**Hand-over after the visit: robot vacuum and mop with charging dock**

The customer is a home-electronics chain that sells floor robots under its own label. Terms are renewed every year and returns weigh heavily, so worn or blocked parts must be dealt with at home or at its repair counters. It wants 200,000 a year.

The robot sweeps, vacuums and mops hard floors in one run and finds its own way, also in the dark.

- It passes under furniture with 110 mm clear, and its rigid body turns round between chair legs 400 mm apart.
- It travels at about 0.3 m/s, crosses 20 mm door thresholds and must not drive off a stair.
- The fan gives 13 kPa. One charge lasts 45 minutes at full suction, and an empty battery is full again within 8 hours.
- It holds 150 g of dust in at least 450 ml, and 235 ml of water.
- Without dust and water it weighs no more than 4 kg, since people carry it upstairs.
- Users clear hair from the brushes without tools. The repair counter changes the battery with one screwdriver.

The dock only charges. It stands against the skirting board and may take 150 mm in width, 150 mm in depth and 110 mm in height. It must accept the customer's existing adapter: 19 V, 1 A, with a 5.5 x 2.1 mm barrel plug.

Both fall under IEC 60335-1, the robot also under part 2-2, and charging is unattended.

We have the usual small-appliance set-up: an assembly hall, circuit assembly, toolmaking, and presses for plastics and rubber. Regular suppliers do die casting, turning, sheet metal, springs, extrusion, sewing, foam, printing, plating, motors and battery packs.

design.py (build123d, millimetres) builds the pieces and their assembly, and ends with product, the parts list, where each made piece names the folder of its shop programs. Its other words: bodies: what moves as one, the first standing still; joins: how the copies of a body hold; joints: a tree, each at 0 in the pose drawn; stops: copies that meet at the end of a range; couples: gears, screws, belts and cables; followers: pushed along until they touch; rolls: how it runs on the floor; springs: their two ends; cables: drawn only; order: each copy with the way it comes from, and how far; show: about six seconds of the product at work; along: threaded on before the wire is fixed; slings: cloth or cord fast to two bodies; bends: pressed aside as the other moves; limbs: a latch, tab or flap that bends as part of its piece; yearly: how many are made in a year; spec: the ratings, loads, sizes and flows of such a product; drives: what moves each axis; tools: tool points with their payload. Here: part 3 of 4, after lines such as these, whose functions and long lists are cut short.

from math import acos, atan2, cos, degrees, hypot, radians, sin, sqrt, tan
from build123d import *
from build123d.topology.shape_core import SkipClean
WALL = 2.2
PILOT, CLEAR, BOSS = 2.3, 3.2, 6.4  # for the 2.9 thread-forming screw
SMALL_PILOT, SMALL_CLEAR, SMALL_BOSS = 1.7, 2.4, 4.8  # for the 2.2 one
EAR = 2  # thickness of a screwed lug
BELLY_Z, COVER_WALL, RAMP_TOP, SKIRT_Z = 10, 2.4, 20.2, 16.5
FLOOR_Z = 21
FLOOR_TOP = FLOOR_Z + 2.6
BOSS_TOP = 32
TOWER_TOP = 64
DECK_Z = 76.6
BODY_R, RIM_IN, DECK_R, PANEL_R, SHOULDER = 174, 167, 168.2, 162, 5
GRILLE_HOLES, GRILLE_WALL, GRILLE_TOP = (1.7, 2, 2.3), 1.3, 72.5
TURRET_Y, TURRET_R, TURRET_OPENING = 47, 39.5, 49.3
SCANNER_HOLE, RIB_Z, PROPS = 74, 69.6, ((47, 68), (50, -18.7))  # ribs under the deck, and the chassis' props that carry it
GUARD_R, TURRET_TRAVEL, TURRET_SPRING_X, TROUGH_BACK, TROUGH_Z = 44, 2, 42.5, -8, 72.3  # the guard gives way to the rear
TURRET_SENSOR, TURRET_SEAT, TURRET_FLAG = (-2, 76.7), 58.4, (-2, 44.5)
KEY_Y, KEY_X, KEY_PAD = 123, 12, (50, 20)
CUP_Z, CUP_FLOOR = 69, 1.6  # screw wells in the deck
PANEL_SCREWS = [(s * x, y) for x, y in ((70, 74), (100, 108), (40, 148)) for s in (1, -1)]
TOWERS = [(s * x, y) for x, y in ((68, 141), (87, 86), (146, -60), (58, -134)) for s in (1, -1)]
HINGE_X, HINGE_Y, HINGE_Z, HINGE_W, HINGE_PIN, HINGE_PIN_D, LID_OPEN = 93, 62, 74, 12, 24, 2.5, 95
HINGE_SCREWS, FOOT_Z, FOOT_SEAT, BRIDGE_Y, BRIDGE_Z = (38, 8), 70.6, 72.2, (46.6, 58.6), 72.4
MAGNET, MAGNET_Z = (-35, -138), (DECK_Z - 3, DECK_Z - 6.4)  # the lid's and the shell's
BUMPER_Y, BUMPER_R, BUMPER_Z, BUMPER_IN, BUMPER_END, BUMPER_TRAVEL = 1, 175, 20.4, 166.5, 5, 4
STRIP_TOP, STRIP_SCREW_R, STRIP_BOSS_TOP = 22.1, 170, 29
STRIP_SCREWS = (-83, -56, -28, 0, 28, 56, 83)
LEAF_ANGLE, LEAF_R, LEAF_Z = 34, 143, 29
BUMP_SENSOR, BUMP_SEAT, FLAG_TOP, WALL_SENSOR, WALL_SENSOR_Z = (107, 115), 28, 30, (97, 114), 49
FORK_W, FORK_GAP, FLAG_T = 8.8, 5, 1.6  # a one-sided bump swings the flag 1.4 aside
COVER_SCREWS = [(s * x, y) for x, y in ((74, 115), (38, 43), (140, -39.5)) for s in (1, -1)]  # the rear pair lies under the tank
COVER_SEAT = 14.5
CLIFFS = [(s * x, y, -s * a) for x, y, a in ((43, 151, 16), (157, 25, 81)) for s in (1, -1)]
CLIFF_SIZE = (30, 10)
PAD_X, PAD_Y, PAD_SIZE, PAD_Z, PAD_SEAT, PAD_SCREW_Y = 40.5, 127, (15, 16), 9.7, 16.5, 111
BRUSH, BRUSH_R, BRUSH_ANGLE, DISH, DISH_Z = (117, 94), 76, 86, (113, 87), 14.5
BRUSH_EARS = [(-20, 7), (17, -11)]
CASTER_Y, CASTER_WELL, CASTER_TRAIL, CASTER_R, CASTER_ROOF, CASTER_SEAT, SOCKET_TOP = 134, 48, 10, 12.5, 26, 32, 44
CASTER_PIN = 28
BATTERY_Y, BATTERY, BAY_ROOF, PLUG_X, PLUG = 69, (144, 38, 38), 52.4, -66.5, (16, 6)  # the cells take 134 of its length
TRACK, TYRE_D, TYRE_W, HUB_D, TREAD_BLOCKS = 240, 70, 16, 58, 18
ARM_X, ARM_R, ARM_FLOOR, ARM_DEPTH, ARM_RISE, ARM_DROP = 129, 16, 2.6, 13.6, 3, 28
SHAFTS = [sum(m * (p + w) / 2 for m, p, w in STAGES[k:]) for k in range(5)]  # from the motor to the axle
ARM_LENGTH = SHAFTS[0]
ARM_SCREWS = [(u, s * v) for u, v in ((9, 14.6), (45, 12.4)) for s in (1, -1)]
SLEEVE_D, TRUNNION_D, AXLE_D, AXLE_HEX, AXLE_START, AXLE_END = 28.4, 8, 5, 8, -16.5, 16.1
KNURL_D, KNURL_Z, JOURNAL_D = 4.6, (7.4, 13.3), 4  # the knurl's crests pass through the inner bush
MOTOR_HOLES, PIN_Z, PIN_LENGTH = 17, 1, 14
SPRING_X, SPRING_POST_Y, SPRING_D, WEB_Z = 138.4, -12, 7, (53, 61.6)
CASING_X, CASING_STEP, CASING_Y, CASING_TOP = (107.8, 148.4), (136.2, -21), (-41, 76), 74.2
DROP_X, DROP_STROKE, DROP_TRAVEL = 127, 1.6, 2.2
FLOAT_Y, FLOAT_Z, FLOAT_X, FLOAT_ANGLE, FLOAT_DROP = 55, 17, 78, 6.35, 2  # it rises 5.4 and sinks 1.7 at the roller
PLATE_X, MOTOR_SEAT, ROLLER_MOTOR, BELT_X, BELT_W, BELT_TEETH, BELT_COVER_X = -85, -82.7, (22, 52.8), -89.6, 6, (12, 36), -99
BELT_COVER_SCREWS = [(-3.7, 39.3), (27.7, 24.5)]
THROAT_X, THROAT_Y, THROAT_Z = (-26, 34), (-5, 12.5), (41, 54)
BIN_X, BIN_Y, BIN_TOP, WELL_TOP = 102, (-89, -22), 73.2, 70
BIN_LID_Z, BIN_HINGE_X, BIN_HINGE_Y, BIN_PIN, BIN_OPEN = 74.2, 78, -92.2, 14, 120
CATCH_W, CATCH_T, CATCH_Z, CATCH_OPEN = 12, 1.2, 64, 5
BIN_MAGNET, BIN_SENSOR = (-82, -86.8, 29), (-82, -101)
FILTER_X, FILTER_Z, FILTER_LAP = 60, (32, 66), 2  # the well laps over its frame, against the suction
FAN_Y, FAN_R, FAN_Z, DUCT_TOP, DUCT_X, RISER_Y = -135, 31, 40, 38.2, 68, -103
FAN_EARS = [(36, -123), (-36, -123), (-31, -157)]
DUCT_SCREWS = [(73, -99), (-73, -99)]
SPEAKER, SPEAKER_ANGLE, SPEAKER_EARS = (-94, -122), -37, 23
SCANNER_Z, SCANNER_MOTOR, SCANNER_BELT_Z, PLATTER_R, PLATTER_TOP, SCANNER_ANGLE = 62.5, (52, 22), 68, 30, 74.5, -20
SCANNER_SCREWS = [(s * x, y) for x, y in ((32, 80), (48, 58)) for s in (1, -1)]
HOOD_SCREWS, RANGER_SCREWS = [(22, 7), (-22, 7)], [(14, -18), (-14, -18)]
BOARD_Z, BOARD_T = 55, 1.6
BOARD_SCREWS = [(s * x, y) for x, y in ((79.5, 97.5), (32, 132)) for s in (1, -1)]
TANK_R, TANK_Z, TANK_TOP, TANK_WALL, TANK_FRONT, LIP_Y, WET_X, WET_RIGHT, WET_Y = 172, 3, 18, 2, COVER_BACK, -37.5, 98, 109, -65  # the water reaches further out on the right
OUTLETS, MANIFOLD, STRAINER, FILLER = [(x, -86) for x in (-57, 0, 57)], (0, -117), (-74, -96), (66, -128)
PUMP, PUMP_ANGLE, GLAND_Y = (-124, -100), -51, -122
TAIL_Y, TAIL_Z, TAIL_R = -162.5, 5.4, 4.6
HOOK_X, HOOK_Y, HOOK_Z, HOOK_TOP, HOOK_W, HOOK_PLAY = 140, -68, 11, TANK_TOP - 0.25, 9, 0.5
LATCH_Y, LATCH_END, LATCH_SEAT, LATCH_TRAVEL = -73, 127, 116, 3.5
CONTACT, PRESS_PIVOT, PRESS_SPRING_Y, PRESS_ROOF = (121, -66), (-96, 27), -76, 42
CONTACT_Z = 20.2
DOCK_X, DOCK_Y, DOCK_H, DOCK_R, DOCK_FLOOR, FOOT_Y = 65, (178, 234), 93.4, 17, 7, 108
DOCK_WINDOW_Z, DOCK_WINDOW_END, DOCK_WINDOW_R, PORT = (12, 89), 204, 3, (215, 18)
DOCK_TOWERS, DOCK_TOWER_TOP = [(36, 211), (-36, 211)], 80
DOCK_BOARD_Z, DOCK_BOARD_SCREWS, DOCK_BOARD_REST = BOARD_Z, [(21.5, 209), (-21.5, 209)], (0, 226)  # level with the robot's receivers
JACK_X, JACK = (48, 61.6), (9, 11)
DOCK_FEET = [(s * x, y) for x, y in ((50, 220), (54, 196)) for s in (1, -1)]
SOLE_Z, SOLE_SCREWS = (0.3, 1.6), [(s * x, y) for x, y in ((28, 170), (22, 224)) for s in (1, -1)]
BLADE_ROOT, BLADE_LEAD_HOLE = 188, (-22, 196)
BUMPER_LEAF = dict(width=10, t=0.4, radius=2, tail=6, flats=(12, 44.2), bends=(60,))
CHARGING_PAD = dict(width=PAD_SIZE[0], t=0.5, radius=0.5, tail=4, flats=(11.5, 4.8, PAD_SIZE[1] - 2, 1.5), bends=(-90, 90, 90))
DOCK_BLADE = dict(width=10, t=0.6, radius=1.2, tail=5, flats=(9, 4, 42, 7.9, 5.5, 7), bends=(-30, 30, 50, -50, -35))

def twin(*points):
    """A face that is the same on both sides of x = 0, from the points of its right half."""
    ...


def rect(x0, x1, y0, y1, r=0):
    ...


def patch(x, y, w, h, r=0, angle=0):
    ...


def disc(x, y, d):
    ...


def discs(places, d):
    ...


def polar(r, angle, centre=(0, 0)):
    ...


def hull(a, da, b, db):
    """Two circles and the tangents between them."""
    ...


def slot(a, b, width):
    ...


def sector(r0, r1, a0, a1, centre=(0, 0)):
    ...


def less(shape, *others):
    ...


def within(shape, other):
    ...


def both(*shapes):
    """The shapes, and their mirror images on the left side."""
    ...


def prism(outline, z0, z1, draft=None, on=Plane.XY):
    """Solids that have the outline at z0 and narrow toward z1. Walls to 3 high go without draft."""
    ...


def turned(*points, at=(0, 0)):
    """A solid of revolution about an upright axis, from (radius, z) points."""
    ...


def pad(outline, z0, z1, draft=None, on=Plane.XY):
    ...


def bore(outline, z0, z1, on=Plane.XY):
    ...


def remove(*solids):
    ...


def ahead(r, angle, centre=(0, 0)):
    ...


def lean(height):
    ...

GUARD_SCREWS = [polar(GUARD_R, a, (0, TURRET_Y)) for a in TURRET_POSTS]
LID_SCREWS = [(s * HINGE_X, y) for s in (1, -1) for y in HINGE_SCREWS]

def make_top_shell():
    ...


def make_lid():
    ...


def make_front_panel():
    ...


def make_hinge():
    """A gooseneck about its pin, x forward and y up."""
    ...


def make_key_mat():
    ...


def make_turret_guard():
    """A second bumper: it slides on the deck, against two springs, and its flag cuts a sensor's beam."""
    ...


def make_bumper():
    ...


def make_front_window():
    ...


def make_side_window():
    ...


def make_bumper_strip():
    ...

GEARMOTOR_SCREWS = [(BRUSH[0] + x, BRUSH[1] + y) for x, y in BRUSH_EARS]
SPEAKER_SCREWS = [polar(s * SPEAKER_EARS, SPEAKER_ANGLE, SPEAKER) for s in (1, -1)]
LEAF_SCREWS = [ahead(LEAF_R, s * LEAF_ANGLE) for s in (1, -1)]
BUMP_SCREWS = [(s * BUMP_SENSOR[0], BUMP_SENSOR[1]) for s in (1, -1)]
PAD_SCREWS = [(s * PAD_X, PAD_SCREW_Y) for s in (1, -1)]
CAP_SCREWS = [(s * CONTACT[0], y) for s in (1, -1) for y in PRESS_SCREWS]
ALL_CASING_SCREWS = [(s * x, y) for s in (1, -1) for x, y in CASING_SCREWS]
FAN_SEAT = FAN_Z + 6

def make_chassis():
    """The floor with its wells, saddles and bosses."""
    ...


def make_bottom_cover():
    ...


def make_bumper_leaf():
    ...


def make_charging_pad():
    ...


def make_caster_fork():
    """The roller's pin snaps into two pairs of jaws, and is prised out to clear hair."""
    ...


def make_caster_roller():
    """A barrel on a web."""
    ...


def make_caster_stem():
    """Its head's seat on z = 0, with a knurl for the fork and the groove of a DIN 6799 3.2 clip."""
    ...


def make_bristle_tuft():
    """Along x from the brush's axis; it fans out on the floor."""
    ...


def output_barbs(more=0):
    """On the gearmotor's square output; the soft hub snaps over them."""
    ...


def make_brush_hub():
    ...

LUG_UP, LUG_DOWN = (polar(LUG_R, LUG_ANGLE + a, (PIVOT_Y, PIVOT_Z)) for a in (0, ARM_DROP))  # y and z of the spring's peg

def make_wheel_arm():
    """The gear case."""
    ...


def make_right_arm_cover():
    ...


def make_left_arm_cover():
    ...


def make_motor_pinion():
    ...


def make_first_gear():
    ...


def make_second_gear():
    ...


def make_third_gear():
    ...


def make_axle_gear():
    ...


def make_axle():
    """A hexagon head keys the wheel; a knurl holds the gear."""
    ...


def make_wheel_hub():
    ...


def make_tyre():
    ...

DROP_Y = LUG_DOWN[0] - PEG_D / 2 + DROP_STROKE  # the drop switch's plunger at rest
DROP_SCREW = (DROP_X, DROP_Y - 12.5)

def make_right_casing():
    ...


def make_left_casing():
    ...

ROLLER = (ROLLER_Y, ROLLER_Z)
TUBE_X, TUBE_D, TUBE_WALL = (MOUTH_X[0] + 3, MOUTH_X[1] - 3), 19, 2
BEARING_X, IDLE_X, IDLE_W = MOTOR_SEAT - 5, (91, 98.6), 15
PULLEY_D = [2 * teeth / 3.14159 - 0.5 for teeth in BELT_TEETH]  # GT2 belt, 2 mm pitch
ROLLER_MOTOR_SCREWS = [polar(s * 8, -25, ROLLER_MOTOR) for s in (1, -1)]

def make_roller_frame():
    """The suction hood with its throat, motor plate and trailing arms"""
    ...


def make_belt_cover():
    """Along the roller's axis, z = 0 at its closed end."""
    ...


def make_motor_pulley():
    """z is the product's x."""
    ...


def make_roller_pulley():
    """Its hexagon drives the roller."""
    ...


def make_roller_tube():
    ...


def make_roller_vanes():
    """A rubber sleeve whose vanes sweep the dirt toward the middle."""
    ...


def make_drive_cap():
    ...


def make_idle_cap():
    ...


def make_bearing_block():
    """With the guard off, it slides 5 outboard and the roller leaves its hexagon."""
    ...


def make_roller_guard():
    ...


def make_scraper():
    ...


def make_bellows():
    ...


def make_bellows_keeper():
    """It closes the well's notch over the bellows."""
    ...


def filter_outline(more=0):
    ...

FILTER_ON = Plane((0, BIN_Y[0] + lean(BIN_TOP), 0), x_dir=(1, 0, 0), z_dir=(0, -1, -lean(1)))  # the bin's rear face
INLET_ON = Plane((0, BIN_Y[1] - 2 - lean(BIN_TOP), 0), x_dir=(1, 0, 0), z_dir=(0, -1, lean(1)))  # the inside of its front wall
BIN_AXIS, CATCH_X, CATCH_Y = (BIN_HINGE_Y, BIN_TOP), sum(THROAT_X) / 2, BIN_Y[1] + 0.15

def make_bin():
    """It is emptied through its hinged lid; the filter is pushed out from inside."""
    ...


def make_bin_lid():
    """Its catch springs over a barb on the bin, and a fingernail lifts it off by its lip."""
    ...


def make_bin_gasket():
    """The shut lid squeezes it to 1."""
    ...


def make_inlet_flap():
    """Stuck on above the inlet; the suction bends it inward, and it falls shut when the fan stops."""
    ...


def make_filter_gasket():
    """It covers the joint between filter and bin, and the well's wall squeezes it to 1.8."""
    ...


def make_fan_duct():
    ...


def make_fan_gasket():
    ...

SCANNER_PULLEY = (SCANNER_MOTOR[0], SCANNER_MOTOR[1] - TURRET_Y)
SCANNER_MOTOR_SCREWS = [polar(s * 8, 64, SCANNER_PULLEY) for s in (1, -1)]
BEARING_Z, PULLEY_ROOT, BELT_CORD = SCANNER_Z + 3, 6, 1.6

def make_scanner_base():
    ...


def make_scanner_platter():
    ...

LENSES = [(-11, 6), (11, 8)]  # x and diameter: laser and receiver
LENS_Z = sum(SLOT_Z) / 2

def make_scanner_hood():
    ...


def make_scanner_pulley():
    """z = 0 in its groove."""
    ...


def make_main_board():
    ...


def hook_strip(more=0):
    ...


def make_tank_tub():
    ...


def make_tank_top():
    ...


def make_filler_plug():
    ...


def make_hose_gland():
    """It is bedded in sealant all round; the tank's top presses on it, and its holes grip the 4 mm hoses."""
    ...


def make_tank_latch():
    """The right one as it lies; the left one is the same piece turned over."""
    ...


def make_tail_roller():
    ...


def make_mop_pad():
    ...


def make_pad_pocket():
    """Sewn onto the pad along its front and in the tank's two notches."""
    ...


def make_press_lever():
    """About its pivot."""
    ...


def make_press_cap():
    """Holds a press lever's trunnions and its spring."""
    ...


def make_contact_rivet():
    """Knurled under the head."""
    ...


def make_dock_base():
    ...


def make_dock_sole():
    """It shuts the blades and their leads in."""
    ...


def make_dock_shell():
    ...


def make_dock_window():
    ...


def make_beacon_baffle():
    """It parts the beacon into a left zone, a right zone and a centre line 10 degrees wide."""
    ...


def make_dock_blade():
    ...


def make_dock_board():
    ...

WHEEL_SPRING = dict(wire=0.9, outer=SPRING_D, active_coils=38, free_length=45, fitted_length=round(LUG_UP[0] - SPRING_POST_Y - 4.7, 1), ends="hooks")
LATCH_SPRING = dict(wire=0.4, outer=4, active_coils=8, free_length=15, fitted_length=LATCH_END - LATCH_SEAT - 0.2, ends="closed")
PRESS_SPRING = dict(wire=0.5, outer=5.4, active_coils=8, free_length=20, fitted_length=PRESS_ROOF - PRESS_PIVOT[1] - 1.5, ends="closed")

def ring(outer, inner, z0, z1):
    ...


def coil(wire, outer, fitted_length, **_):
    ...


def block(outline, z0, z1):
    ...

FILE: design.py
def spun(*points):
    with BuildPart() as part:
        add(turned(*points))
    return part.part


def tapping_screw(d, length, collar=0):
    r, head = d / 2, 0.95 * d
    with BuildPart() as screw:
        add(turned((0, -length), (0.1 * d, -length), (r, 0.8 * d - length), (r, 0), (head, 0), (head, 0.48 * d), (0.62 * d, 0.83 * d), (0, 0.83 * d)))
        if collar:
            pad(disc(0, 0, collar), 0, 0.6)
        bore([patch(0, 0, d, 0.2 * d), patch(0, 0, 0.2 * d, d)], 0.4 * d, d)
    return screw.part


def countersunk_screw(d, length, point=0.8):
    r, head = d / 2, 1.9
    with BuildPart() as screw:
        add(turned((0, -length), (r - point * r, -length), (r, point * d - length), (r, r - head - 0.1), (head, -0.1), (head, 0), (0, 0)))
        bore([patch(0, 0, 0.9 * d, 0.2 * d), patch(0, 0, 0.2 * d, 0.9 * d)], 0, -0.7)
    return screw.part


def pan_screw(d, length, head, high):
    return spun((0, -length), (0.38 * d, -length), (d / 2, 0.12 * d - length), (d / 2, 0), (head / 2, 0), (head / 2, 0.45 * high), (0.29 * head, high), (0, high))


def dowel(d, length):
    c = d / 10
    return spun((0, 0), (d / 2 - c, 0), (d / 2, c), (d / 2, length - c), (d / 2 - c, length), (0, length))


def bearing_rings(bore_d, outer, width):
    race = bore_d + 0.32 * (outer - bore_d)
    return ring(race, bore_d, 0, width), ring(outer, race + 0.1, 0, width)


def make_clip():
    return block(less(disc(0, 0, 7), disc(0, 0, 3.2), rect(0, 4, -1.35, 1.35)), 0, 0.6)


def can_motor(d, length, nose, shaft, pitch, thread):
    """A brushed motor, its face on z = 0 and its shaft upward."""
    with BuildPart() as motor:
        add(turned((0, 0), (d / 2, 0, 0.8), (d / 2, -length), (0, -length)))
        pad(disc(0, 0, nose), 0, 1.8)
        pad(both(patch(d / 2 - 3, 0, 0.6, 2.4)), -length, -length - 2.5)
        bore(disc(0, 0, shaft + 0.06), -length, 2)
        bore(both(disc(pitch / 2, 0, thread)), 0, -4)
    return motor.part


def motor_threads(pitch, d, lead):
    return [{"male": False, "d": d, "pitch": lead, "from": [s * pitch / 2, 0, 0], "to": [s * pitch / 2, 0, -4]} for s in (1, -1)]


def tapping_thread(start, end):
    return [{"male": True, "d": 2.2, "pitch": -0.8, "from": [0, 0, -start], "to": [0, 0, -end]}]


def make_wheel_motor():
    with BuildPart() as motor:
        add(can_motor(24.4, 30.8, 6.4, 2, MOTOR_HOLES, 3))
        pad(less(disc(0, 0, 23), disc(0, 0, 5)), -32, -33)  # the Hall sensor's board
        pad(patch(0, 9.6, 4, 1.6), -33, -36)
    return motor.part


def make_wheel_rotor():
    return spun((0, 7.7), (1, 7.7), (1, -33.8), (7, -33.8), (7, -36.3), (0, -36.3))  # with its eight-pole magnet


def make_side_gearmotor():
    with BuildPart() as motor:
        add(turned((0, DISH_Z), (14, DISH_Z), (14, FLOOR_TOP + 0.1), (15, FLOOR_TOP + 0.1), (15, 36, 1), (12.2, 36), (12.2, 60, 1), (0, 60)))
        pad([hull((0, 0), 16, ear, 6.6) for ear in BRUSH_EARS], BOSS_TOP, BOSS_TOP + EAR)
        bore(discs(BRUSH_EARS, CLEAR), BOSS_TOP, BOSS_TOP + EAR)
        bore(disc(0, 0, 9.1), DISH_Z, 26)
    return motor.part


def make_side_output():
    with BuildPart() as shaft:
        pad(disc(0, 0, 9), 14, 25.9, 0)
        pad(patch(0, 0, 6, 6), 14, 8.6, 0)
        add(output_barbs())
    return shaft.part


def make_fan():
    ears = [(x, y - FAN_Y) for x, y in FAN_EARS]
    with BuildPart() as fan:
        pad([disc(0, 0, 2 * FAN_R), rect(0, 33, -29, -12)], FAN_Z, FAN_Z + 17, 0)
        pad([hull((0, 0), 20, ear, 7) for ear in ears], FAN_SEAT, FAN_SEAT + EAR)
        add(turned((0, FAN_Z + 17), (19, FAN_Z + 17), (17, FAN_Z + 19), (17, 70, 2), (0, 70)))
        bore([disc(0, 0, 2 * FAN_R - 3), rect(0, 34, -27.5, -13.5)], FAN_Z + 1.5, FAN_Z + 15.5)
        bore(disc(0, 0, 28), FAN_Z, FAN_Z + 2)
        bore(disc(0, 0, 3.06), FAN_Z, 66)
        bore(discs(ears, CLEAR), FAN_SEAT, FAN_SEAT + EAR)
    return fan.part


def make_impeller():
    with BuildPart() as impeller:
        pad(disc(0, 0, 48), FAN_Z + 12.5, FAN_Z + 14)
        pad(less(disc(0, 0, 48), disc(0, 0, 26)), FAN_Z + 2.2, FAN_Z + 3.2)
        pad([Rot(0, 0, a) * sector(17.6, 18.4, -35, 32, (-3, 10)) for a in range(0, 360, 40)], FAN_Z + 3.2, FAN_Z + 12.5, 0)
        pad(disc(0, 0, 3), FAN_Z + 14, 65.9, 0)
    return impeller.part


def make_battery():
    with BuildPart() as pack:
        pad(patch(0, 0, BATTERY[1], BATTERY[2], 9), -BATTERY[0] / 2, BATTERY[0] / 2, 0, Plane.YZ)
        bore(patch(PLUG_X, 0, PLUG[0] + 0.4, PLUG[1] + 0.4, 0, 90), BATTERY[2] / 2 - 4.5, BATTERY[2] / 2)  # its socket, in the protection board's room beyond the cells
    return pack.part


def make_battery_plug():
    """It snaps into the bay's roof, and the pack is pushed up onto it."""
    half, roof = PLUG[0] / 2, BAY_ROOF + WALL
    with BuildPart() as plug:
        pad(patch(0, 0, *PLUG, 0.6), BAY_ROOF - 3.5, roof + 7, 0)
        pad(patch(0, 0, *PLUG, 0.6), BAY_ROOF - 3.5, BAY_ROOF - 6, 11)
        pad(patch(0, 0, PLUG[0] + 3, 4), roof, roof + 1.2)
        pad(twin((half, BAY_ROOF - 1.8), (half + 0.6, BAY_ROOF - 0.4), (half + 0.6, BAY_ROOF - 0.05)), -2, 2, 0, Plane.XZ)
    return plug.part


def make_battery_foam():
    return block(patch(0, 0, 64, 24, 2), 0, 3)


def make_cliff_sensor():
    length, width = CLIFF_SIZE
    with BuildPart() as sensor:
        pad(patch(0, 0, length, width, 2), 19, 37, 0)
        pad(patch(0, 0, length, width, 4), 19, 16.5, 25)
        pad(patch(0, 0, length + 3, 5), FLOOR_TOP, FLOOR_TOP + 1.2)
        pad(twin((length / 2, 19), (length / 2 + 0.55, FLOOR_Z - 0.4), (length / 2 + 0.55, FLOOR_Z - 0.05)), -2, 2, 0, Plane.XZ)
        bore(patch(0, 0, 0.8, 12), 16.5, 18)  # the divider between lamp and receiver
    return sensor.part


def make_bump_sensor():
    with BuildPart() as sensor:
        pad(rect(-FORK_W / 2, FORK_W / 2, -3, 8), 0, 1.6)
        pad(less(rect(-FORK_W / 2, FORK_W / 2, 4, 13.2, 1.5), rect(-FORK_GAP / 2, FORK_GAP / 2, 8.5, 14)), -3.5, 3, 0)  # a flag cuts its beam halfway through its travel
        bore(disc(0, 0, SMALL_CLEAR), 0, 1.6)
    return sensor.part


def make_wall_sensor():
    """Lamp and receiver look out to the right, square to the way of travel."""
    with BuildPart() as sensor:
        pad(rect(-8, 10, -3.2, 3.2), 0, EAR)
        pad(rect(9, 15.5, -6, 6, 1), 0, 12, 0)
        pad(discs([(3, 7), (-3, 7)], 4), 15.5, 16.5, on=Plane.YZ)
        bore([disc(0, 0, CLEAR), disc(-5.5, 0, 2)], 0, EAR)
    return sensor.part


def make_bin_sensor():
    """It lies against the well's wall, opposite the bin's magnet."""
    wall = BIN_Y[0] - 3.8 - BIN_SENSOR[1]
    with BuildPart() as sensor:
        pad(rect(-3.4, 3.4, -3.4, wall, 0.5), 0, EAR)
        pad(rect(-3.4, 3.4, wall - 3.4, wall, 0.5), 0, -7, 0)
        bore(disc(0, 0, CLEAR), 0, EAR)
    return sensor.part


def make_dock_jack():
    """Along x, for a 5.5 x 2.1 barrel plug."""
    with BuildPart() as jack:
        pad(patch(0, 0, *JACK), *JACK_X, 0, Plane.YZ)
        pad(patch(0, 0, JACK[0] + 2.2, JACK[1]), JACK_X[1] - 4.7, JACK_X[1] - 3.3, 0, Plane.YZ)
        bore(less(disc(0, 0, 6.3), disc(0, 0, 2)), JACK_X[1] - 9, JACK_X[1], Plane.YZ)
    return jack.part


def make_drop_switch():
    """About its plunger's tip at rest; it trips 0.8 in."""
    roof = CASING_TOP - 2 - LUG_DOWN[1]
    with BuildPart() as switch:
        pad(rect(-3, 3, -9, -DROP_TRAVEL - 0.2), -3.4, roof - 0.2, 0)
        pad(rect(-2.6, 2.6, -15, -9), roof - 5, roof - 6.6)
        bore(disc(0, DROP_SCREW[1] - DROP_Y, SMALL_CLEAR), -5, roof)
        bore(disc(0, 0, 2.5), 1, 5.6 + DROP_TRAVEL, Plane.XZ)
    return switch.part


def make_key_switch():
    with BuildPart() as switch:
        pad(patch(0, 0, 6, 6), 0, 3.6, 0)
        pad(disc(0, 0, 3.5), 3.6, 5)
    return switch.part


def make_speaker():
    with BuildPart() as speaker:
        pad(patch(0, 0, 34, 13, 2), FLOOR_TOP + 0.5, 60, 0)
        pad(slot((-SPEAKER_EARS, 0), (SPEAKER_EARS, 0), 6.6), BOSS_TOP, BOSS_TOP + EAR)
        bore(both(disc(SPEAKER_EARS, 0, CLEAR)), BOSS_TOP, BOSS_TOP + EAR)
        bore(less(disc(0, 44, 28), disc(0, 44, 9)), 5, 7, Plane.XZ)
    return speaker.part


def make_filter():
    """Its outer face on z = 0; mesh in front of pleated paper."""
    with BuildPart() as cartridge:
        pad(filter_outline(), 0, -11, 0)
        pad(filter_outline(1.3), 0, -0.9)
        pad(twin((FILTER_X, -4.8), (FILTER_X + 0.6, -2.9), (FILTER_X + 0.6, -2.6), (FILTER_X, -1.8)), -sum(FILTER_Z) / 2 - 5, -sum(FILTER_Z) / 2 + 5, 0, Plane.XZ)  # barbs, sloped both ways
        bore([rect(x, x + 2, FILTER_Z[0] + 2.5, FILTER_Z[1] - 2.5) for x in range(3 - FILTER_X, FILTER_X - 3, 4)], 0, -8)
    return cartridge.part


def make_ranger():
    with BuildPart() as ranger:
        pad(rect(-17, 17, -22, -8, 1), PLATTER_TOP, 89, 0)
        pad([disc(x, LENS_Z, d - 0.4) for x, d in LENSES], 22, 25.6, 0, Plane.XZ)
        bore(discs(RANGER_SCREWS, SMALL_PILOT), PLATTER_TOP, PLATTER_TOP + 6)
    return ranger.part


def make_fixed_coil():
    """With the data receiver and the index sensor on its board."""
    return spun((0, SCANNER_Z - 1.2), (15, SCANNER_Z - 1.2), (15, SCANNER_Z), (8, SCANNER_Z), (7.95, BEARING_Z), (5, BEARING_Z), (5, BEARING_Z + 6.2), (0, BEARING_Z + 6.2))


def make_turning_coil():
    top = PLATTER_TOP - 1.7
    return spun((0, PLATTER_TOP), (2.94, PLATTER_TOP), (2.94, top), (7.5, top), (7.5, BEARING_Z + 0.5), (5.4, BEARING_Z + 0.5), (5.4, top - 0.7), (0, top - 0.7))


def make_scanner_belt():
    path = hull((0, 0), 2 * PLATTER_R + BELT_CORD, SCANNER_PULLEY, PULLEY_ROOT + BELT_CORD).outer_wire()
    with BuildPart() as belt:
        add(Solid.sweep(Wire.make_circle(BELT_CORD / 2, Plane(path @ 0, z_dir=path % 0)), path))
    return belt.part


def make_roller_belt():
    loop = lambda more: hull(ROLLER, PULLEY_D[1] + more, ROLLER_MOTOR, PULLEY_D[0] + more)
    return block(less(loop(1.5), loop(0)), BELT_X - BELT_W, BELT_X)


def make_pump():
    with BuildPart() as pump:
        pad(rect(0, 15, -6, 6), 0, 12, 0)
        add(within(prism(disc(0, 6, 14), -15, 0, 0, Plane.YZ), prism(rect(-15, 0, -6, 6), 0, 12, 0)))
        pad(discs([(3, 7.6), (-3, 7.6)], 2.8), 15, 18, on=Plane.YZ)
    return pump.part


def fitting(peg, ways):
    """A hose fitting on a peg, with a barb each way; hollow where water passes."""
    with BuildPart() as part:
        pad(disc(0, 0, 5.4), 0, 5.4, 0)
        pad(disc(0, 0, 3), 0, -peg, 0)
        add([Rot(0, 0, a) * prism(disc(0, 3, 2.8), 0, 8, 0, Plane.YZ) for a in ways])
        remove([Rot(0, 0, a) * prism(disc(0, 3, 1.4), 0, 9, 0, Plane.YZ) for a in ways])
        bore(disc(0, 0, 1.6), 4.2, -peg if peg > 3 else 1.8)
    return part.part


def make_strainer():
    """Its bell draws through a gap of 0.4 at the tank's floor."""
    with BuildPart() as strainer:
        add(fitting(2.2, [270]))
        pad(disc(0, 0, 9.4), 2.4, 5.4, 0)
        pad(less(disc(0, 0, 9.4), disc(0, 0, 7.4)), 2.4, -1.6, 0)
        bore(disc(0, 3, 1.4), 0, 8, Plane.XZ)
        bore(patch(0, 0, 7, 1.4), 1.8, 3.7)
    return strainer.part


# Places

ON_X = Plane.YZ.location
OVER = Location((0, 0, 0), (180, 0, 0))
ALONG_Y = Location((0, 0, 0), (-90, 0, 0))
SIDES = (1, -1)
ARMS = [Plane((s * ARM_X, 0, TYRE_D / 2), x_dir=(0, cos(radians(ARM_RISE)), sin(radians(ARM_RISE))), z_dir=(s, 0, 0)).location for s in SIDES]
BUMPER_AT, CASTER_AT, BRUSH_AT = Pos(0, BUMPER_Y), Pos(0, CASTER_Y), Pos(*BRUSH) * Rot(0, 0, BRUSH_ANGLE)
TURRET_AT = Pos(0, TURRET_Y)
HEAD_AT = TURRET_AT * Rot(0, 0, SCANNER_ANGLE)
ROLLER_AT = ON_X * Pos(*ROLLER)
ROLLER_MOTOR_AT = ON_X * Pos(*ROLLER_MOTOR, MOTOR_SEAT) * OVER * Rot(0, 0, 25)
SCANNER_MOTOR_AT = Pos(*SCANNER_MOTOR, SCANNER_Z) * Rot(0, 0, 64)
TANK_FLOOR = TANK_Z + TANK_WALL
LATCH_Z, LATCH_SPRING_Z = TANK_FLOOR + 6.4, TANK_FLOOR + 2.1
WHEEL_SPRING_Y = SPRING_POST_Y + 2.15
TURRET_SPRING_Y, TURRET_SPRING_Z = TURRET_Y + TROUGH_BACK + 0.1, TROUGH_Z + 2.1
KEEPER_ON = Plane((0, BIN_Y[1] + 3 + lean(FLOOR_TOP), 0), x_dir=(1, 0, 0), z_dir=(0, -1, -lean(1)))  # the well's front face


def down(places, z):
    return [Pos(x, y, z) for x, y in places]


def up(places, z):
    return [Pos(x, y, z) * OVER for x, y in places]


def sides(x, y):
    return [(s * x, y) for s in SIDES]


if __name__ == "__main__":
    screw, small_screw, flat_screw, magnet = tapping_screw(2.9, 9.5), tapping_screw(2.2, 6.5), countersunk_screw(2.2, 6.5), spun((0, 0), (2.85, 0), (3, 0.15), (3, 2.85), (2.85, 3), (0, 3))
    hinge, leaf, charging_pad, blade = make_hinge(), make_bumper_leaf(), make_charging_pad(), make_dock_blade()
    arm, hub, tyre, axle, wheel_motor, wheel_rotor = make_wheel_arm(), make_wheel_hub(), make_tyre(), make_axle(), make_wheel_motor(), make_wheel_rotor()
    pinion, first, second, third, axle_gear = make_motor_pinion(), make_first_gear(), make_second_gear(), make_third_gear(), make_axle_gear()
    guard_screw, sole_screw, bin_pin = tapping_screw(2.2, 6.5, 7.5), countersunk_screw(2.2, 5.5, 0.15), dowel(2, BIN_PIN)
    bush, outer_bush = ring(8, AXLE_D + 0.06, 0, 3), ring(8, JOURNAL_D + 0.06, 0, 3)
    gear_pin, hinge_pin, wheel_motor_screw = dowel(2, PIN_LENGTH), dowel(HINGE_PIN_D, HINGE_PIN), pan_screw(3, 6, 5.6, 2.4)
    roller_motor_screw, scanner_motor_screw = pan_screw(2.5, 5, 5, 2.1), pan_screw(2, 4, 4, 1.6)
    wheel_spring, latch_spring, press_spring = coil(**WHEEL_SPRING), coil(**LATCH_SPRING), coil(**PRESS_SPRING)
    cliff, bump_sensor, drop_switch, plunger, key = make_cliff_sensor(), make_bump_sensor(), make_drop_switch(), block(disc(0, 0, 2.4), 0, 5.4), make_key_switch()
    latch, lever, cap, rivet, tuft, nozzle = make_tank_latch(), make_press_lever(), make_press_cap(), make_contact_rivet(), make_bristle_tuft(), fitting(3.9, [270])
    hook_tape, foot = block(hook_strip(), 0, 0.8), spun((0, 0), (5, 0), (4.2, -3), (0, -3))
    drive_inner, drive_outer = bearing_rings(6, 13, 5)
    idle_inner, idle_outer = bearing_rings(5, 11, 5)
    scanner_inner, scanner_outer = bearing_rings(20, 32, 7)
    assembly = Compound(children=[
        Location() * make_chassis(),  # Chassis-1
        Location() * make_bottom_cover(),  # Bottom cover-1
        *[p * screw for p in up(COVER_SCREWS, COVER_SEAT - 1.8)],  # Cover screw
        Location() * make_top_shell(),  # Top shell-1
        *[p * screw for p in up(TOWERS, TOWER_TOP - EAR)],  # Shell screw
        Location() * block(sector(169.4, BODY_R - GRILLE_WALL - 0.3, 225, 315), 29, 72),  # Muffler-1
        Location() * make_front_panel(),  # Front panel-1
        *[p * small_screw for p in up(PANEL_SCREWS, CUP_Z)],  # Deck screw
        Pos(0, KEY_Y) * make_key_mat(),  # Key mat-1
        TURRET_AT * make_turret_guard(),  # Turret guard-1
        *[p * guard_screw for p in up(GUARD_SCREWS, RIB_Z - 0.2)],  # Guard screw
        *[p * ALONG_Y * latch_spring for p in down(sides(TURRET_SPRING_X, TURRET_SPRING_Y), TURRET_SPRING_Z)],  # Turret spring
        Pos(*TURRET_SENSOR, TURRET_SEAT) * bump_sensor,  # Turret sensor-1
        Pos(*TURRET_SENSOR, TURRET_SEAT + 1.6) * small_screw,  # Turret sensor screw-1
        Location() * make_lid(),  # Lid-1
        *[ON_X * Pos(HINGE_Y, HINGE_Z, s * HINGE_X) * hinge for s in SIDES],  # Hinge
        *[ON_X * Pos(HINGE_Y, HINGE_Z, s * HINGE_X - HINGE_PIN / 2) * hinge_pin for s in SIDES],  # Hinge pin
        *[p * small_screw for p in up(LID_SCREWS, FOOT_Z)],  # Hinge screw
        *[Pos(*MAGNET, z) * magnet for z in MAGNET_Z],  # Lid magnet

        BUMPER_AT * make_bumper(),  # Bumper-1
        BUMPER_AT * make_bumper_strip(),  # Bumper strip-1
        BUMPER_AT * make_front_window(),  # Front window-1
        BUMPER_AT * make_side_window(),  # Side window-1
        *[BUMPER_AT * p * flat_screw for p in up([ahead(STRIP_SCREW_R, a) for a in STRIP_SCREWS], BUMPER_Z)],  # Strip screw
        *[p * Rot(0, 0, -s * LEAF_ANGLE) * leaf for p, s in zip(down(LEAF_SCREWS, LEAF_Z), SIDES)],  # Bumper leaf
        *[p * small_screw for p in down(LEAF_SCREWS, LEAF_Z + BUMPER_LEAF["t"])],  # Leaf screw
        *[p * bump_sensor for p in down(BUMP_SCREWS, BUMP_SEAT)],  # Bump sensor
        *[p * small_screw for p in down(BUMP_SCREWS, BUMP_SEAT + 1.6)],  # Bump sensor screw
        *[Pos(x, y) * Rot(0, 0, a) * cliff for x, y, a in CLIFFS],  # Cliff sensor
        Pos(*WALL_SENSOR, WALL_SENSOR_Z) * make_wall_sensor(),  # Wall sensor-1
        Pos(*WALL_SENSOR, WALL_SENSOR_Z + EAR) * screw,  # Wall sensor screw-1
        *[p * charging_pad for p in down(PAD_SCREWS, PAD_SEAT - CHARGING_PAD["t"])],  # Charging pad
        *[p * small_screw for p in up(PAD_SCREWS, PAD_SEAT - CHARGING_PAD["t"])],  # Pad screw

        CASTER_AT * make_caster_fork(),  # Caster fork-1
        CASTER_AT * ON_X * Pos(-CASTER_TRAIL, CASTER_R) * make_caster_roller(),  # Caster roller-1
        CASTER_AT * ON_X * Pos(-CASTER_TRAIL, CASTER_R, -CASTER_PIN / 2) * dowel(3, CASTER_PIN),  # Caster pin-1
        CASTER_AT * Pos(0, 0, CASTER_ROOF) * make_caster_stem(),  # Caster stem-1
        CASTER_AT * Pos(0, 0, SOCKET_TOP + 0.12) * make_clip(),  # Caster clip-1

        *[a * arm for a in ARMS],  # Wheel arm
        ARMS[0] * make_right_arm_cover(),  # Right arm cover-1
        ARMS[1] * make_left_arm_cover(),  # Left arm cover-1
        *[a * p * small_screw for a in ARMS for p in down(ARM_SCREWS, ARM_DEPTH + 1.4)],  # Arm screw
        *[a * Pos(ARM_LENGTH, 0) * Rot(0, 0, 90) * wheel_motor for a in ARMS],  # Wheel motor
        *[a * Pos(ARM_LENGTH, 0) * wheel_rotor for a in ARMS],  # Wheel rotor
        *[a * Pos(ARM_LENGTH, s * MOTOR_HOLES / 2, ARM_FLOOR) * wheel_motor_screw for a in ARMS for s in SIDES],  # Wheel motor screw
        *[a * Pos(ARM_LENGTH, 0, ARM_FLOOR + 0.3) * pinion for a in ARMS],  # Motor pinion
        *[a * Pos(SHAFTS[1], 0, ARM_FLOOR + 0.2) * first for a in ARMS],  # First gear
        *[a * Pos(SHAFTS[2], 0, ARM_DEPTH - 0.2) * OVER * second for a in ARMS],  # Second gear
        *[a * Pos(SHAFTS[3], 0, ARM_FLOOR + 0.2) * third for a in ARMS],  # Third gear
        *[a * Pos(0, 0, ARM_DEPTH - 0.2) * OVER * axle_gear for a in ARMS],  # Axle gear
        *[a * Pos(u, 0, PIN_Z) * gear_pin for a in ARMS for u in SHAFTS[1:4]],  # Gear pin
        *[a * Pos(0, 0, -4.5) * bush for a in ARMS],  # Axle bush
        *[a * Pos(0, 0, ARM_DEPTH) * outer_bush for a in ARMS],  # Outer bush
        *[a * axle for a in ARMS],  # Axle
        *[a * hub for a in ARMS],  # Wheel hub
        *[a * tyre for a in ARMS],  # Tyre
        Location() * make_right_casing(),  # Right casing-1
        Location() * make_left_casing(),  # Left casing-1
        *[p * screw for p in down(ALL_CASING_SCREWS, BOSS_TOP + EAR)],  # Casing screw
        *[Pos(s * SPRING_X, WHEEL_SPRING_Y, LUG_UP[1]) * ALONG_Y * wheel_spring for s in SIDES],  # Wheel spring
        *[p * drop_switch for p in down(sides(DROP_X, DROP_Y), LUG_DOWN[1])],  # Drop switch
        *[p * ALONG_Y * plunger for p in down(sides(DROP_X, DROP_Y - 5.4), LUG_DOWN[1])],  # Drop plunger
        *[p * small_screw for p in up(sides(*DROP_SCREW), CASING_TOP - 8.6)],  # Drop switch screw

        Location() * make_roller_frame(),  # Roller frame-1
        Location() * make_roller_guard(),  # Roller guard-1
        Location() * make_scraper(),  # Scraper-1
        Plane.XZ.offset(-THROAT_Y[0]).location * make_bellows(),  # Bellows-1
        KEEPER_ON.location * make_bellows_keeper(),  # Bellows keeper-1
        ROLLER_MOTOR_AT * can_motor(27.7, 38, 10, 2.3, 16, 2.5),  # Roller motor-1
        ROLLER_MOTOR_AT * block(disc(0, 0, 2.3), -38, 14),  # Roller rotor-1
        *[ON_X * p * roller_motor_screw for p in up(ROLLER_MOTOR_SCREWS, PLATE_X)],  # Roller motor screw
        ON_X * Pos(*ROLLER_MOTOR) * make_motor_pulley(),  # Motor pulley-1
        ROLLER_AT * make_roller_pulley(),  # Roller pulley-1
        ON_X * make_roller_belt(),  # Roller belt-1
        ON_X * Pos(0, 0, BELT_COVER_X) * make_belt_cover(),  # Belt cover-1
        *[ON_X * p * small_screw for p in up(BELT_COVER_SCREWS, BELT_COVER_X)],  # Belt cover screw
        ROLLER_AT * Pos(0, 0, BEARING_X) * drive_inner,  # Drive bearing inner-1
        ROLLER_AT * Pos(0, 0, BEARING_X) * drive_outer,  # Drive bearing outer-1
        ROLLER_AT * make_roller_tube(),  # Roller tube-1
        ROLLER_AT * make_roller_vanes(),  # Roller vanes-1
        ROLLER_AT * Pos(0, 0, TUBE_X[0]) * make_drive_cap(),  # Drive cap-1
        ROLLER_AT * Pos(0, 0, TUBE_X[1]) * OVER * make_idle_cap(),  # Idle cap-1
        ROLLER_AT * Pos(0, 0, IDLE_X[0]) * idle_inner,  # Idle bearing inner-1
        ROLLER_AT * Pos(0, 0, IDLE_X[0]) * idle_outer,  # Idle bearing outer-1
        ROLLER_AT * make_bearing_block(),  # Bearing block-1

        Pos(*BRUSH) * make_side_gearmotor(),  # Side gearmotor-1
        BRUSH_AT * make_side_output(),  # Side output-1
        *[p * screw for p in down(GEARMOTOR_SCREWS, BOSS_TOP + EAR)],  # Gearmotor screw
        BRUSH_AT * make_brush_hub(),  # Brush hub-1
        *[BRUSH_AT * Rot(0, 0, a) * tuft for a in (0, 120, 240)],  # Bristle tuft

        Location() * make_bin(),  # Bin-1
        Location() * make_bin_lid(),  # Bin lid-1
        Pos(0, 0, BIN_LID_Z - 1.5) * make_bin_gasket(),  # Bin gasket-1
        *[ON_X * Pos(*BIN_AXIS, s * BIN_HINGE_X - BIN_PIN / 2) * bin_pin for s in SIDES],  # Bin pin
        INLET_ON.location * make_inlet_flap(),  # Inlet flap-1
        Pos(*BIN_MAGNET) * Pos(0, 0.25) * ALONG_Y * magnet,  # Bin magnet-1
        Pos(*BIN_SENSOR, BOSS_TOP) * make_bin_sensor(),  # Bin sensor-1
        Pos(*BIN_SENSOR, BOSS_TOP + EAR) * screw,  # Bin sensor screw-1
        FILTER_ON.location * make_filter(),  # Filter-1
        FILTER_ON.location * make_filter_gasket(),  # Filter gasket-1
        Location() * make_fan_duct(),  # Fan duct-1
        *[p * screw for p in down(DUCT_SCREWS, BOSS_TOP + EAR)],  # Duct screw
        Pos(0, FAN_Y, DUCT_TOP) * make_fan_gasket(),  # Fan gasket-1
        Pos(0, FAN_Y) * make_fan(),  # Fan-1
        Pos(0, FAN_Y) * make_impeller(),  # Impeller-1
        *[p * screw for p in down(FAN_EARS, FAN_SEAT + EAR)],  # Fan screw
        Pos(*SPEAKER) * Rot(0, 0, SPEAKER_ANGLE) * make_speaker(),  # Speaker-1
        *[p * screw for p in down(SPEAKER_SCREWS, BOSS_TOP + EAR)],  # Speaker screw

        TURRET_AT * make_scanner_base(),  # Scanner base-1
        *[p * screw for p in down(SCANNER_SCREWS, SCANNER_Z + EAR)],  # Scanner screw
        TURRET_AT * Pos(0, 0, BEARING_Z) * scanner_inner,  # Scanner bearing inner-1
        TURRET_AT * Pos(0, 0, BEARING_Z) * scanner_outer,  # Scanner bearing outer-1
        TURRET_AT * make_fixed_coil(),  # Fixed coil-1
        HEAD_AT * make_turning_coil(),  # Turning coil-1
        HEAD_AT * make_scanner_platter(),  # Scanner platter-1
        HEAD_AT * make_scanner_hood(),  # Scanner hood-1
        HEAD_AT * make_ranger(),  # Ranger-1
        *[HEAD_AT * p * small_screw for p in up(RANGER_SCREWS + HOOD_SCREWS, PLATTER_TOP - 1.7)],  # Head screw
        SCANNER_MOTOR_AT * can_motor(24.4, 12.3, 6.2, 2, 16, 2),  # Scanner motor-1
        SCANNER_MOTOR_AT * block(disc(0, 0, 2), -12, 7.4),  # Scanner rotor-1
        *[TURRET_AT * p * scanner_motor_screw for p in down(SCANNER_MOTOR_SCREWS, SCANNER_Z + 2)],  # Scanner motor screw
        Pos(*SCANNER_MOTOR, SCANNER_BELT_Z) * make_scanner_pulley(),  # Scanner pulley-1
        TURRET_AT * Pos(0, 0, SCANNER_BELT_Z) * make_scanner_belt(),  # Scanner belt-1

        Pos(0, 0, BOARD_Z) * make_main_board(),  # Main board-1
        *[p * screw for p in down(BOARD_SCREWS, BOARD_Z + BOARD_T)],  # Board screw
        *[p * key for p in down(sides(KEY_X, KEY_Y), BOARD_Z + BOARD_T)],  # Key switch
        Pos(0, BATTERY_Y, BELLY_Z + COVER_WALL + BATTERY[2] / 2) * make_battery(),  # Battery-1
        Pos(0, BATTERY_Y, BELLY_Z + COVER_WALL + BATTERY[2]) * make_battery_foam(),  # Battery foam-1
        Pos(PLUG_X, BATTERY_Y) * Rot(0, 0, 90) * make_battery_plug(),  # Battery plug-1

        *[p * lever for p in down(sides(CONTACT[0], PRESS_PIVOT[0]), PRESS_PIVOT[1])],  # Press lever
        *[p * press_spring for p in down(sides(CONTACT[0], PRESS_SPRING_Y), PRESS_PIVOT[1] + 1.5)],  # Press spring
        *[Pos(s * CONTACT[0], 0) * cap for s in SIDES],  # Press cap
        *[p * screw for p in down(CAP_SCREWS, BOSS_TOP + EAR)],  # Cap screw
        *[p * rivet for p in down(sides(*CONTACT), CONTACT_Z) + up(sides(*CONTACT), CONTACT_Z)],  # Contact rivet
        Location() * make_tank_tub(),  # Tank tub-1
        Location() * make_tank_top(),  # Tank top-1
        Pos(*FILLER, TANK_TOP + TANK_WALL) * make_filler_plug(),  # Filler plug-1
        *[Pos(0, 0, LATCH_Z) * Rot(0, a, 0) * latch for a in (0, 180)],  # Tank latch
        *[Pos(s * (LATCH_SEAT + 0.1), LATCH_Y, LATCH_SPRING_Z) * Rot(0, s * 90, 0) * latch_spring for s in SIDES],  # Latch spring
        ON_X * Pos(TAIL_Y, TAIL_Z) * make_tail_roller(),  # Tail roller-1
        Pos(*PUMP, TANK_FLOOR) * Rot(0, 0, PUMP_ANGLE) * make_pump(),  # Pump-1
        ON_X * Pos(GLAND_Y, TANK_FLOOR + 3, -WET_X - 2.6) * make_hose_gland(),  # Hose gland-1
        *[p * nozzle for p in down(OUTLETS, TANK_FLOOR + 2)],  # Outlet
        Pos(*MANIFOLD, TANK_FLOOR + 2) * fitting(2.2, [0, 90, 180, 270]),  # Manifold-1
        Pos(*STRAINER, TANK_FLOOR + 2) * make_strainer(),  # Strainer-1
        *[Pos(0, 0, TANK_Z) * Rot(0, 0, a) * hook_tape for a in (0, -61)],  # Hook tape
        Location() * make_mop_pad(),  # Mop pad-1
        Location() * make_pad_pocket(),  # Pad pocket-1

        Location() * make_dock_base(),  # Dock base-1
        Location() * make_dock_shell(),  # Dock shell-1
        Location() * make_dock_window(),  # Dock window-1
        *[p * screw for p in up(DOCK_TOWERS, DOCK_TOWER_TOP - EAR)],  # Dock screw
        Pos(0, 0, DOCK_BOARD_Z) * make_dock_board(),  # Dock board-1
        Location() * make_beacon_baffle(),  # Beacon baffle-1
        *[p * screw for p in down(DOCK_BOARD_SCREWS, DOCK_BOARD_Z + BOARD_T + EAR)],  # Dock board screw
        Pos(0, *PORT) * make_dock_jack(),  # Dock jack-1
        *[p * Rot(0, 0, 180) * blade for p in down(sides(PAD_X, BLADE_ROOT), DOCK_FLOOR - 2 - DOCK_BLADE["t"])],  # Dock blade
        *[p * small_screw for p in up(sides(PAD_X, BLADE_ROOT), DOCK_FLOOR - 2 - DOCK_BLADE["t"])],  # Blade screw
        *[p * foot for p in down(DOCK_FEET, 3)],  # Dock foot
        Location() * make_dock_sole(),  # Dock sole-1
        *[p * sole_screw for p in up(SOLE_SCREWS, SOLE_Z[0])],  # Sole screw
    ])


# The product

X, Y, Z = [1, 0, 0], [0, 1, 0], [0, 0, 1]
LEFT, BACK, BELOW = [-1, 0, 0], [0, -1, 0], [0, 0, -1]
WHITE, BLACK, DARK, SMOKED = "#f4f4f2 plastic", "#1b1b1c plastic", "#08080a plastic", "#3c3c3e plastic"
HANDS = [(1, 1, "right", "Right"), (2, -1, "left", "Left")]
RUN = 300
WHEEL_RPM, ROLLER_RPM, BRUSH_RPM, SCANNER_RPM, FAN_RPM = 80, 1300, 180, 300, 55000


def made(material, finish, *names, **more):
    return {name: {"folder": name.lower().replace(" ", "_"), "material": material, "finish": finish, **more} for name in names}


def bought(what, *names, **more):
    return {name: {"bought": what, **more} for name in names}


def copies(name, count, first=1):
    return [f"{name}-{k}" for k in range(first, first + count)]


def singles(*names):
    return [f"{name}-1" for name in names]


def put(names, way=None, travel=20, **more):
    return {"put": [names] if isinstance(names, str) else names, **({"from": way, "travel": travel} if way else {}), **more}


def group(name, *steps):
    return {"group": name, "steps": list(steps)}


def hinge_joint(name, on, at, axis, **more):
    return {"name": name, "type": "hinge", "on": on, "moves": name, "at": list(at), "axis": axis, **more}


def slide_joint(name, on, at, axis, span, **more):
    return {"name": name, "type": "slide", "on": on, "moves": name, "at": list(at), "axis": axis, "range": span, **more}


def on_arm(s, u):
    return [s * (ARM_X + 7), *polar(u, ARM_RISE, (0, TYRE_D / 2))]


PIECES = {
    **made("PC-ABS V0", BLACK, "Chassis", "Bottom cover"),
    **made("PC-ABS V0", WHITE, "Dock base", "Dock shell", "Dock sole"),
    **made("ABS", WHITE, "Top shell", "Lid", "Front panel", "Turret guard", "Bumper"),
    **made("ABS", BLACK, "Bumper strip", "Wheel arm", "Right arm cover", "Left arm cover", "Right casing", "Left casing", "Wheel hub",
           "Roller frame", "Roller guard", "Roller tube", "Drive cap", "Idle cap", "Bin lid", "Scanner base", "Scanner platter", "Scanner hood", "Press cap", "Tank latch", "Fan duct",
           "Bellows keeper", "Beacon baffle"),
    **made("ABS", SMOKED, "Tank tub", "Tank top"),
    **made("ABS", "clear", "Bin"),
    **made("PC", DARK, "Front window", "Side window", "Dock window"),
    **made("acetal (POM)", WHITE, "First gear", "Third gear", "Motor pulley", "Roller pulley", "Scanner pulley", "Press lever"),
    **made("acetal (POM)", BLACK, "Caster fork", "Bearing block", "Tail roller"),
    **made("PA6-GF30", BLACK, "Hinge"),
    **made("PA6", "#d9d2bd plastic", "Motor pinion", "Second gear", "Axle gear"),
    **made("PA6", BLACK, "Caster roller", "Belt cover"),
    **made("TPU", "#2a2a2b plastic", "Tyre", "Brush hub"),
    **made("TPE", "#38383a plastic", "Roller vanes"),
    **made("rubber EPDM", "black rubber", "Bellows", "Inlet flap", "Hose gland"),
    **made("rubber EPDM", "#77777a plastic", "Scraper"),
    **made("silicone", "#ececea plastic", "Key mat", "Filler plug"),
    **made("foam", "black foam", "Bin gasket", "Filter gasket", "Fan gasket", "Battery foam"),
    **made("fabric", "#cfcfcf fabric", "Mop pad", "Pad pocket"),
    **made("cold-heading steel C10C", "zinc steel", "Axle", "Caster stem"),
    **made("brass C260", "nickel", "Charging pad", "Contact rivet"),
    **made("phosphor bronze", "nickel", "Dock blade", flexible=True),
    **made("stainless spring steel 301", "stainless steel", "Bumper leaf", flexible=True),
    **made("spring steel", "steel", "Wheel spring", "Press spring"),
    **made("stainless steel 304", "stainless steel", "Latch spring", "Turret spring", folder="latch_spring"),
    **made("FR4", "green", "Main board", "Dock board"),
    **bought("TAPPING 2.9x9.5", "Shell screw", "Wall sensor screw", "Casing screw", "Gearmotor screw", "Duct screw", "Fan screw", "Speaker screw",
             "Scanner screw", "Board screw", "Cap screw", "Bin sensor screw", "Dock screw", "Dock board screw"),
    **bought("TAPPING 2.9x9.5", "Cover screw", finish="blackened steel"),
    **bought("countersunk tapping screw ISO 7050 ST2.2 x 6.5", "Strip screw", finish="blackened steel", material="steel", grams=0.15,
             threads=tapping_thread(0.9, 6.5)),
    **bought("countersunk thread-forming screw 2.2 x 5.5, flat end", "Sole screw", finish="zinc steel", material="steel", grams=0.13, threads=tapping_thread(0.9, 5.5)),
    **bought("collar-head tapping screw ST2.2 x 6.5, collar 7.5", "Guard screw", finish="zinc steel", material="steel", grams=0.45, threads=tapping_thread(0, 6.5)),
    **bought("TAPPING 2.2x6.5", "Deck screw", "Hinge screw", "Leaf screw", "Bump sensor screw", "Pad screw", "Arm screw", "Drop switch screw",
             "Belt cover screw", "Head screw", "Turret sensor screw", "Blade screw"),
    **bought("ISO7045 M3x6", "Wheel motor screw"), **bought("ISO7045 M2.5x5", "Roller motor screw"), **bought("ISO7045 M2x4", "Scanner motor screw"),  # with a locking patch
    **bought("ISO2338 2x14", "Gear pin"), **bought("ISO2338 3x28", "Caster pin"), **bought("ISO2338 2.5x24", "Hinge pin"), **bought("MAGNET 6x3", "Lid magnet", "Bin magnet"),
    **bought("end-knurled stainless steel pin 2 x 14", "Bin pin", finish="stainless steel", material="stainless steel 304", grams=0.35),
    **bought("DIN6799 3.2", "Caster clip"), **bought("FOOT 10x3", "Dock foot"),
    **bought("BEARING 686", "Drive bearing inner", "Drive bearing outer"), **bought("BEARING 685", "Idle bearing inner", "Idle bearing outer"),
    **bought("BEARING 6804", "Scanner bearing inner", "Scanner bearing outer"),
    **bought("oiled sintered bronze bush 5 x 8 x 3", "Axle bush", material="sintered bronze", finish="bronze", grams=0.7),
    **bought("oiled sintered bronze bush 4 x 8 x 3", "Outer bush", material="sintered bronze", finish="bronze", grams=0.8),
    **bought("DC motor 370, 14.4 V 4 W, 4900 rpm, knurled shaft, with Hall encoder", "Wheel motor", finish="zinc steel", grams=56, threads=motor_threads(MOTOR_HOLES, 3, 0.5)),
    **bought("DC motor 370, 14.4 V 4 W, 4900 rpm, knurled shaft, with Hall encoder", "Wheel rotor", finish="steel", grams=3),
    **bought("DC motor 385, 14.4 V 10 W, 3900 rpm, knurled shaft", "Roller motor", finish="zinc steel", grams=76, threads=motor_threads(16, 2.5, 0.45)),
    **bought("DC motor 385, 14.4 V 10 W, 3900 rpm, knurled shaft", "Roller rotor", finish="steel", grams=1.7),
    **bought("DC motor 300, 5 V 0.5 W, 2400 rpm, knurled shaft", "Scanner motor", finish="zinc steel", grams=21, threads=motor_threads(16, 2, 0.4)),
    **bought("DC motor 300, 5 V 0.5 W, 2400 rpm, knurled shaft", "Scanner rotor", finish="steel", grams=0.5),
    **bought("geared DC motor 14.4 V 2 W, 50:1, 180 rpm", "Side gearmotor", finish=BLACK, grams=62),
    **bought("geared DC motor 14.4 V 2 W, 50:1, 180 rpm", "Side output", finish=WHITE, material="acetal (POM)", grams=3),
    **bought("brushless fan motor 14.4 V 55 W, 55000 rpm, 13 kPa, with scroll and driver", "Fan", finish=BLACK, grams=135),
    **bought("brushless fan motor 14.4 V 55 W, 55000 rpm, 13 kPa, with scroll and driver", "Impeller", finish="#8a8d90 plastic", grams=30),
    **bought("lithium-ion battery pack 14.4 V 5200 mAh, 4S2P 18650, with protection board and thermistor", "Battery", finish="#2456b8 plastic", grams=390),
    **bought("three-blade battery connector 10 A, snap-in", "Battery plug", finish=BLACK, material="PA6", grams=2.5),
    **bought("infrared cliff sensor 3.3 V", "Cliff sensor", finish="#4a4a4e plastic", material="PC", grams=5),
    **bought("slotted optical sensor 3.3 V", "Bump sensor", "Turret sensor", finish=BLACK, grams=1.5),
    **bought("Hall switch 3.3 V", "Bin sensor", finish=BLACK, grams=1),
    **bought("DC jack 5.5 x 2.1, 24 V 3 A, with flange and leads", "Dock jack", finish=BLACK, grams=2),
    **bought("infrared wall sensor 3.3 V", "Wall sensor", finish=BLACK, grams=3),
    **bought("microswitch 30 V 0.1 A", "Drop switch", finish=BLACK, grams=1.5), **bought("microswitch 30 V 0.1 A", "Drop plunger", finish="red plastic", grams=0.1),
    **bought("tactile switch 6 x 6 x 5", "Key switch", finish=BLACK, grams=0.3),
    **bought("boxed speaker 8 ohm 1 W", "Speaker", finish=BLACK, grams=16),
    **bought("laser triangulation range module 5 V", "Ranger", finish="#2b2d33 plastic", grams=18),
    **bought("rotary power coil and optical data link 5 V 1 W, with index sensor", "Fixed coil", "Turning coil", finish="copper", grams=5),
    **bought("round polyurethane belt 1.6 x 230", "Scanner belt", finish="black rubber", material="rubber", grams=0.6),
    **bought("toothed belt GT2 124 x 6", "Roller belt", finish="black rubber", material="rubber", grams=1),
    **bought("pleated HEPA filter cartridge 120 x 34 x 11, with mesh", "Filter", finish="white paper", material="ABS", grams=16),
    **bought("open-cell acoustic foam strip 3 x 43 x 270, self-adhesive", "Muffler", finish="black foam", material="foam", grams=2),
    **bought("tuft of nylon bristles 0.2 x 42", "Bristle tuft", finish="#555557 plastic", material="PA6", grams=0.2, flexible=True),
    **bought("micro water pump 5 V 0.6 W, 3 to 9 ml/min", "Pump", finish=WHITE, grams=12),
    **bought("elbow drip nozzle for 2 mm hose", "Outlet", finish=WHITE, material="ABS", grams=0.2),
    **bought("cross fitting for 2 mm hose", "Manifold", finish=WHITE, material="ABS", grams=0.3),
    **bought("suction strainer for 2 mm hose", "Strainer", finish=WHITE, material="ABS", grams=0.4),
    **bought("hook-and-loop tape, mated pair: hooks self-adhesive, loops sewn on", "Hook tape", finish="black fabric", material="fabric", grams=1.5),
}

BODIES = {
    "frame": ["Chassis-1"],
    "lid": ["Lid-1", *copies("Hinge", 2), *copies("Hinge screw", 4), "Lid magnet-1"],
    "turret": ["Turret guard-1", *copies("Guard screw", 3)],
    "bumper": [*singles("Bumper", "Bumper strip", "Front window", "Side window"), *copies("Strip screw", 7)],
    "caster": singles("Caster fork", "Caster pin", "Caster stem", "Caster clip"),
    "caster roller": ["Caster roller-1"],
    "roller frame": [*singles("Roller frame", "Roller guard", "Scraper", "Roller motor", "Roller belt", "Belt cover", "Drive bearing outer", "Idle bearing outer", "Bearing block"),
                     *copies("Roller motor screw", 2), *copies("Belt cover screw", 2)],
    "roller": singles("Roller pulley", "Drive bearing inner", "Roller tube", "Roller vanes", "Drive cap", "Idle cap", "Idle bearing inner"),
    "roller motor": singles("Roller rotor", "Motor pulley"),
    "side brush": [*singles("Side output", "Brush hub"), *copies("Bristle tuft", 3)],
    "fan": ["Impeller-1"],
    "scanner": [*singles("Scanner bearing outer", "Turning coil", "Scanner platter", "Scanner hood", "Ranger"), *copies("Head screw", 4)],
    "scanner motor": singles("Scanner rotor", "Scanner pulley"),
    "bin": [*singles("Bin", "Filter", "Filter gasket", "Inlet flap", "Bin magnet"), *copies("Bin pin", 2)],
    "bin lid": singles("Bin lid", "Bin gasket"),
    "tank": [*singles("Tank tub", "Tank top", "Filler plug", "Pump", "Hose gland", "Manifold", "Strainer", "Mop pad", "Pad pocket"), *copies("Outlet", 3), *copies("Hook tape", 2),
             *copies("Contact rivet", 2, 3), *copies("Latch spring", 2)],
    "tail roller": ["Tail roller-1"],
    "dock": [*singles("Dock base", "Dock shell", "Dock window", "Dock board", "Beacon baffle", "Dock jack", "Dock sole"), *copies("Dock screw", 2), *copies("Dock board screw", 2),
             *copies("Dock blade", 2), *copies("Blade screw", 2), *copies("Dock foot", 4), *copies("Sole screw", 4)],
}
JOINTS = [
    hinge_joint("lid", "frame", (HINGE_X, HINGE_Y, HINGE_Z), LEFT, range=[0, LID_OPEN], holds_by="hand"),
    slide_joint("bumper", "frame", (0, BUMPER_R, STRIP_TOP), BACK, [0, BUMPER_TRAVEL]),  # its two pegs also let one side give alone
    slide_joint("turret", "frame", (0, TURRET_Y, DECK_Z), BACK, [0, TURRET_TRAVEL]),
    hinge_joint("caster", "frame", (0, CASTER_Y, CASTER_SEAT + 6), Z),
    hinge_joint("caster roller", "caster", (0, CASTER_Y - CASTER_TRAIL, CASTER_R), LEFT),
    hinge_joint("roller frame", "frame", (0, FLOAT_Y, FLOAT_Z), LEFT, range=[-FLOAT_DROP, FLOAT_ANGLE], lifted=True, holds_by="load"),  # it rides on the floor by its own weight
    hinge_joint("roller", "roller frame", (0, *ROLLER), LEFT),  # its vanes throw the dirt back onto the scraper
    hinge_joint("roller motor", "roller frame", (MOTOR_SEAT, *ROLLER_MOTOR), LEFT),
    hinge_joint("side brush", "frame", (*BRUSH, DISH_Z + 5), Z),
    hinge_joint("fan", "frame", (0, FAN_Y, 60), Z),
    hinge_joint("scanner", "frame", (0, TURRET_Y, BEARING_Z + 3), Z),
    hinge_joint("scanner motor", "frame", (*SCANNER_MOTOR, SCANNER_Z), Z),
    slide_joint("bin", "frame", (0, sum(BIN_Y) / 2, 45), Z, [0, 58], comes_out=True, after={"lid": LID_OPEN}, holds_by="hand"),
    hinge_joint("bin lid", "bin", (BIN_HINGE_X, *BIN_AXIS), X, range=[0, BIN_OPEN], after={"lid": LID_OPEN, "bin": 58, "bin catch": CATCH_OPEN}, holds_by="hand"),
    slide_joint("tank", "frame", (0, HOOK_Y / 2 + TANK_FRONT / 2, HOOK_Z + 1.5), BACK, [0, 135], comes_out=True, after={"right latch": LATCH_TRAVEL, "left latch": LATCH_TRAVEL}),
    hinge_joint("tail roller", "tank", (0, TAIL_Y, TAIL_Z), LEFT),
    slide_joint("dock", "frame", (0, PAD_Y, PAD_Z), Y, [0, RUN], loose=True),  # it only stands against the charging pads, and stays behind when the robot leaves
]
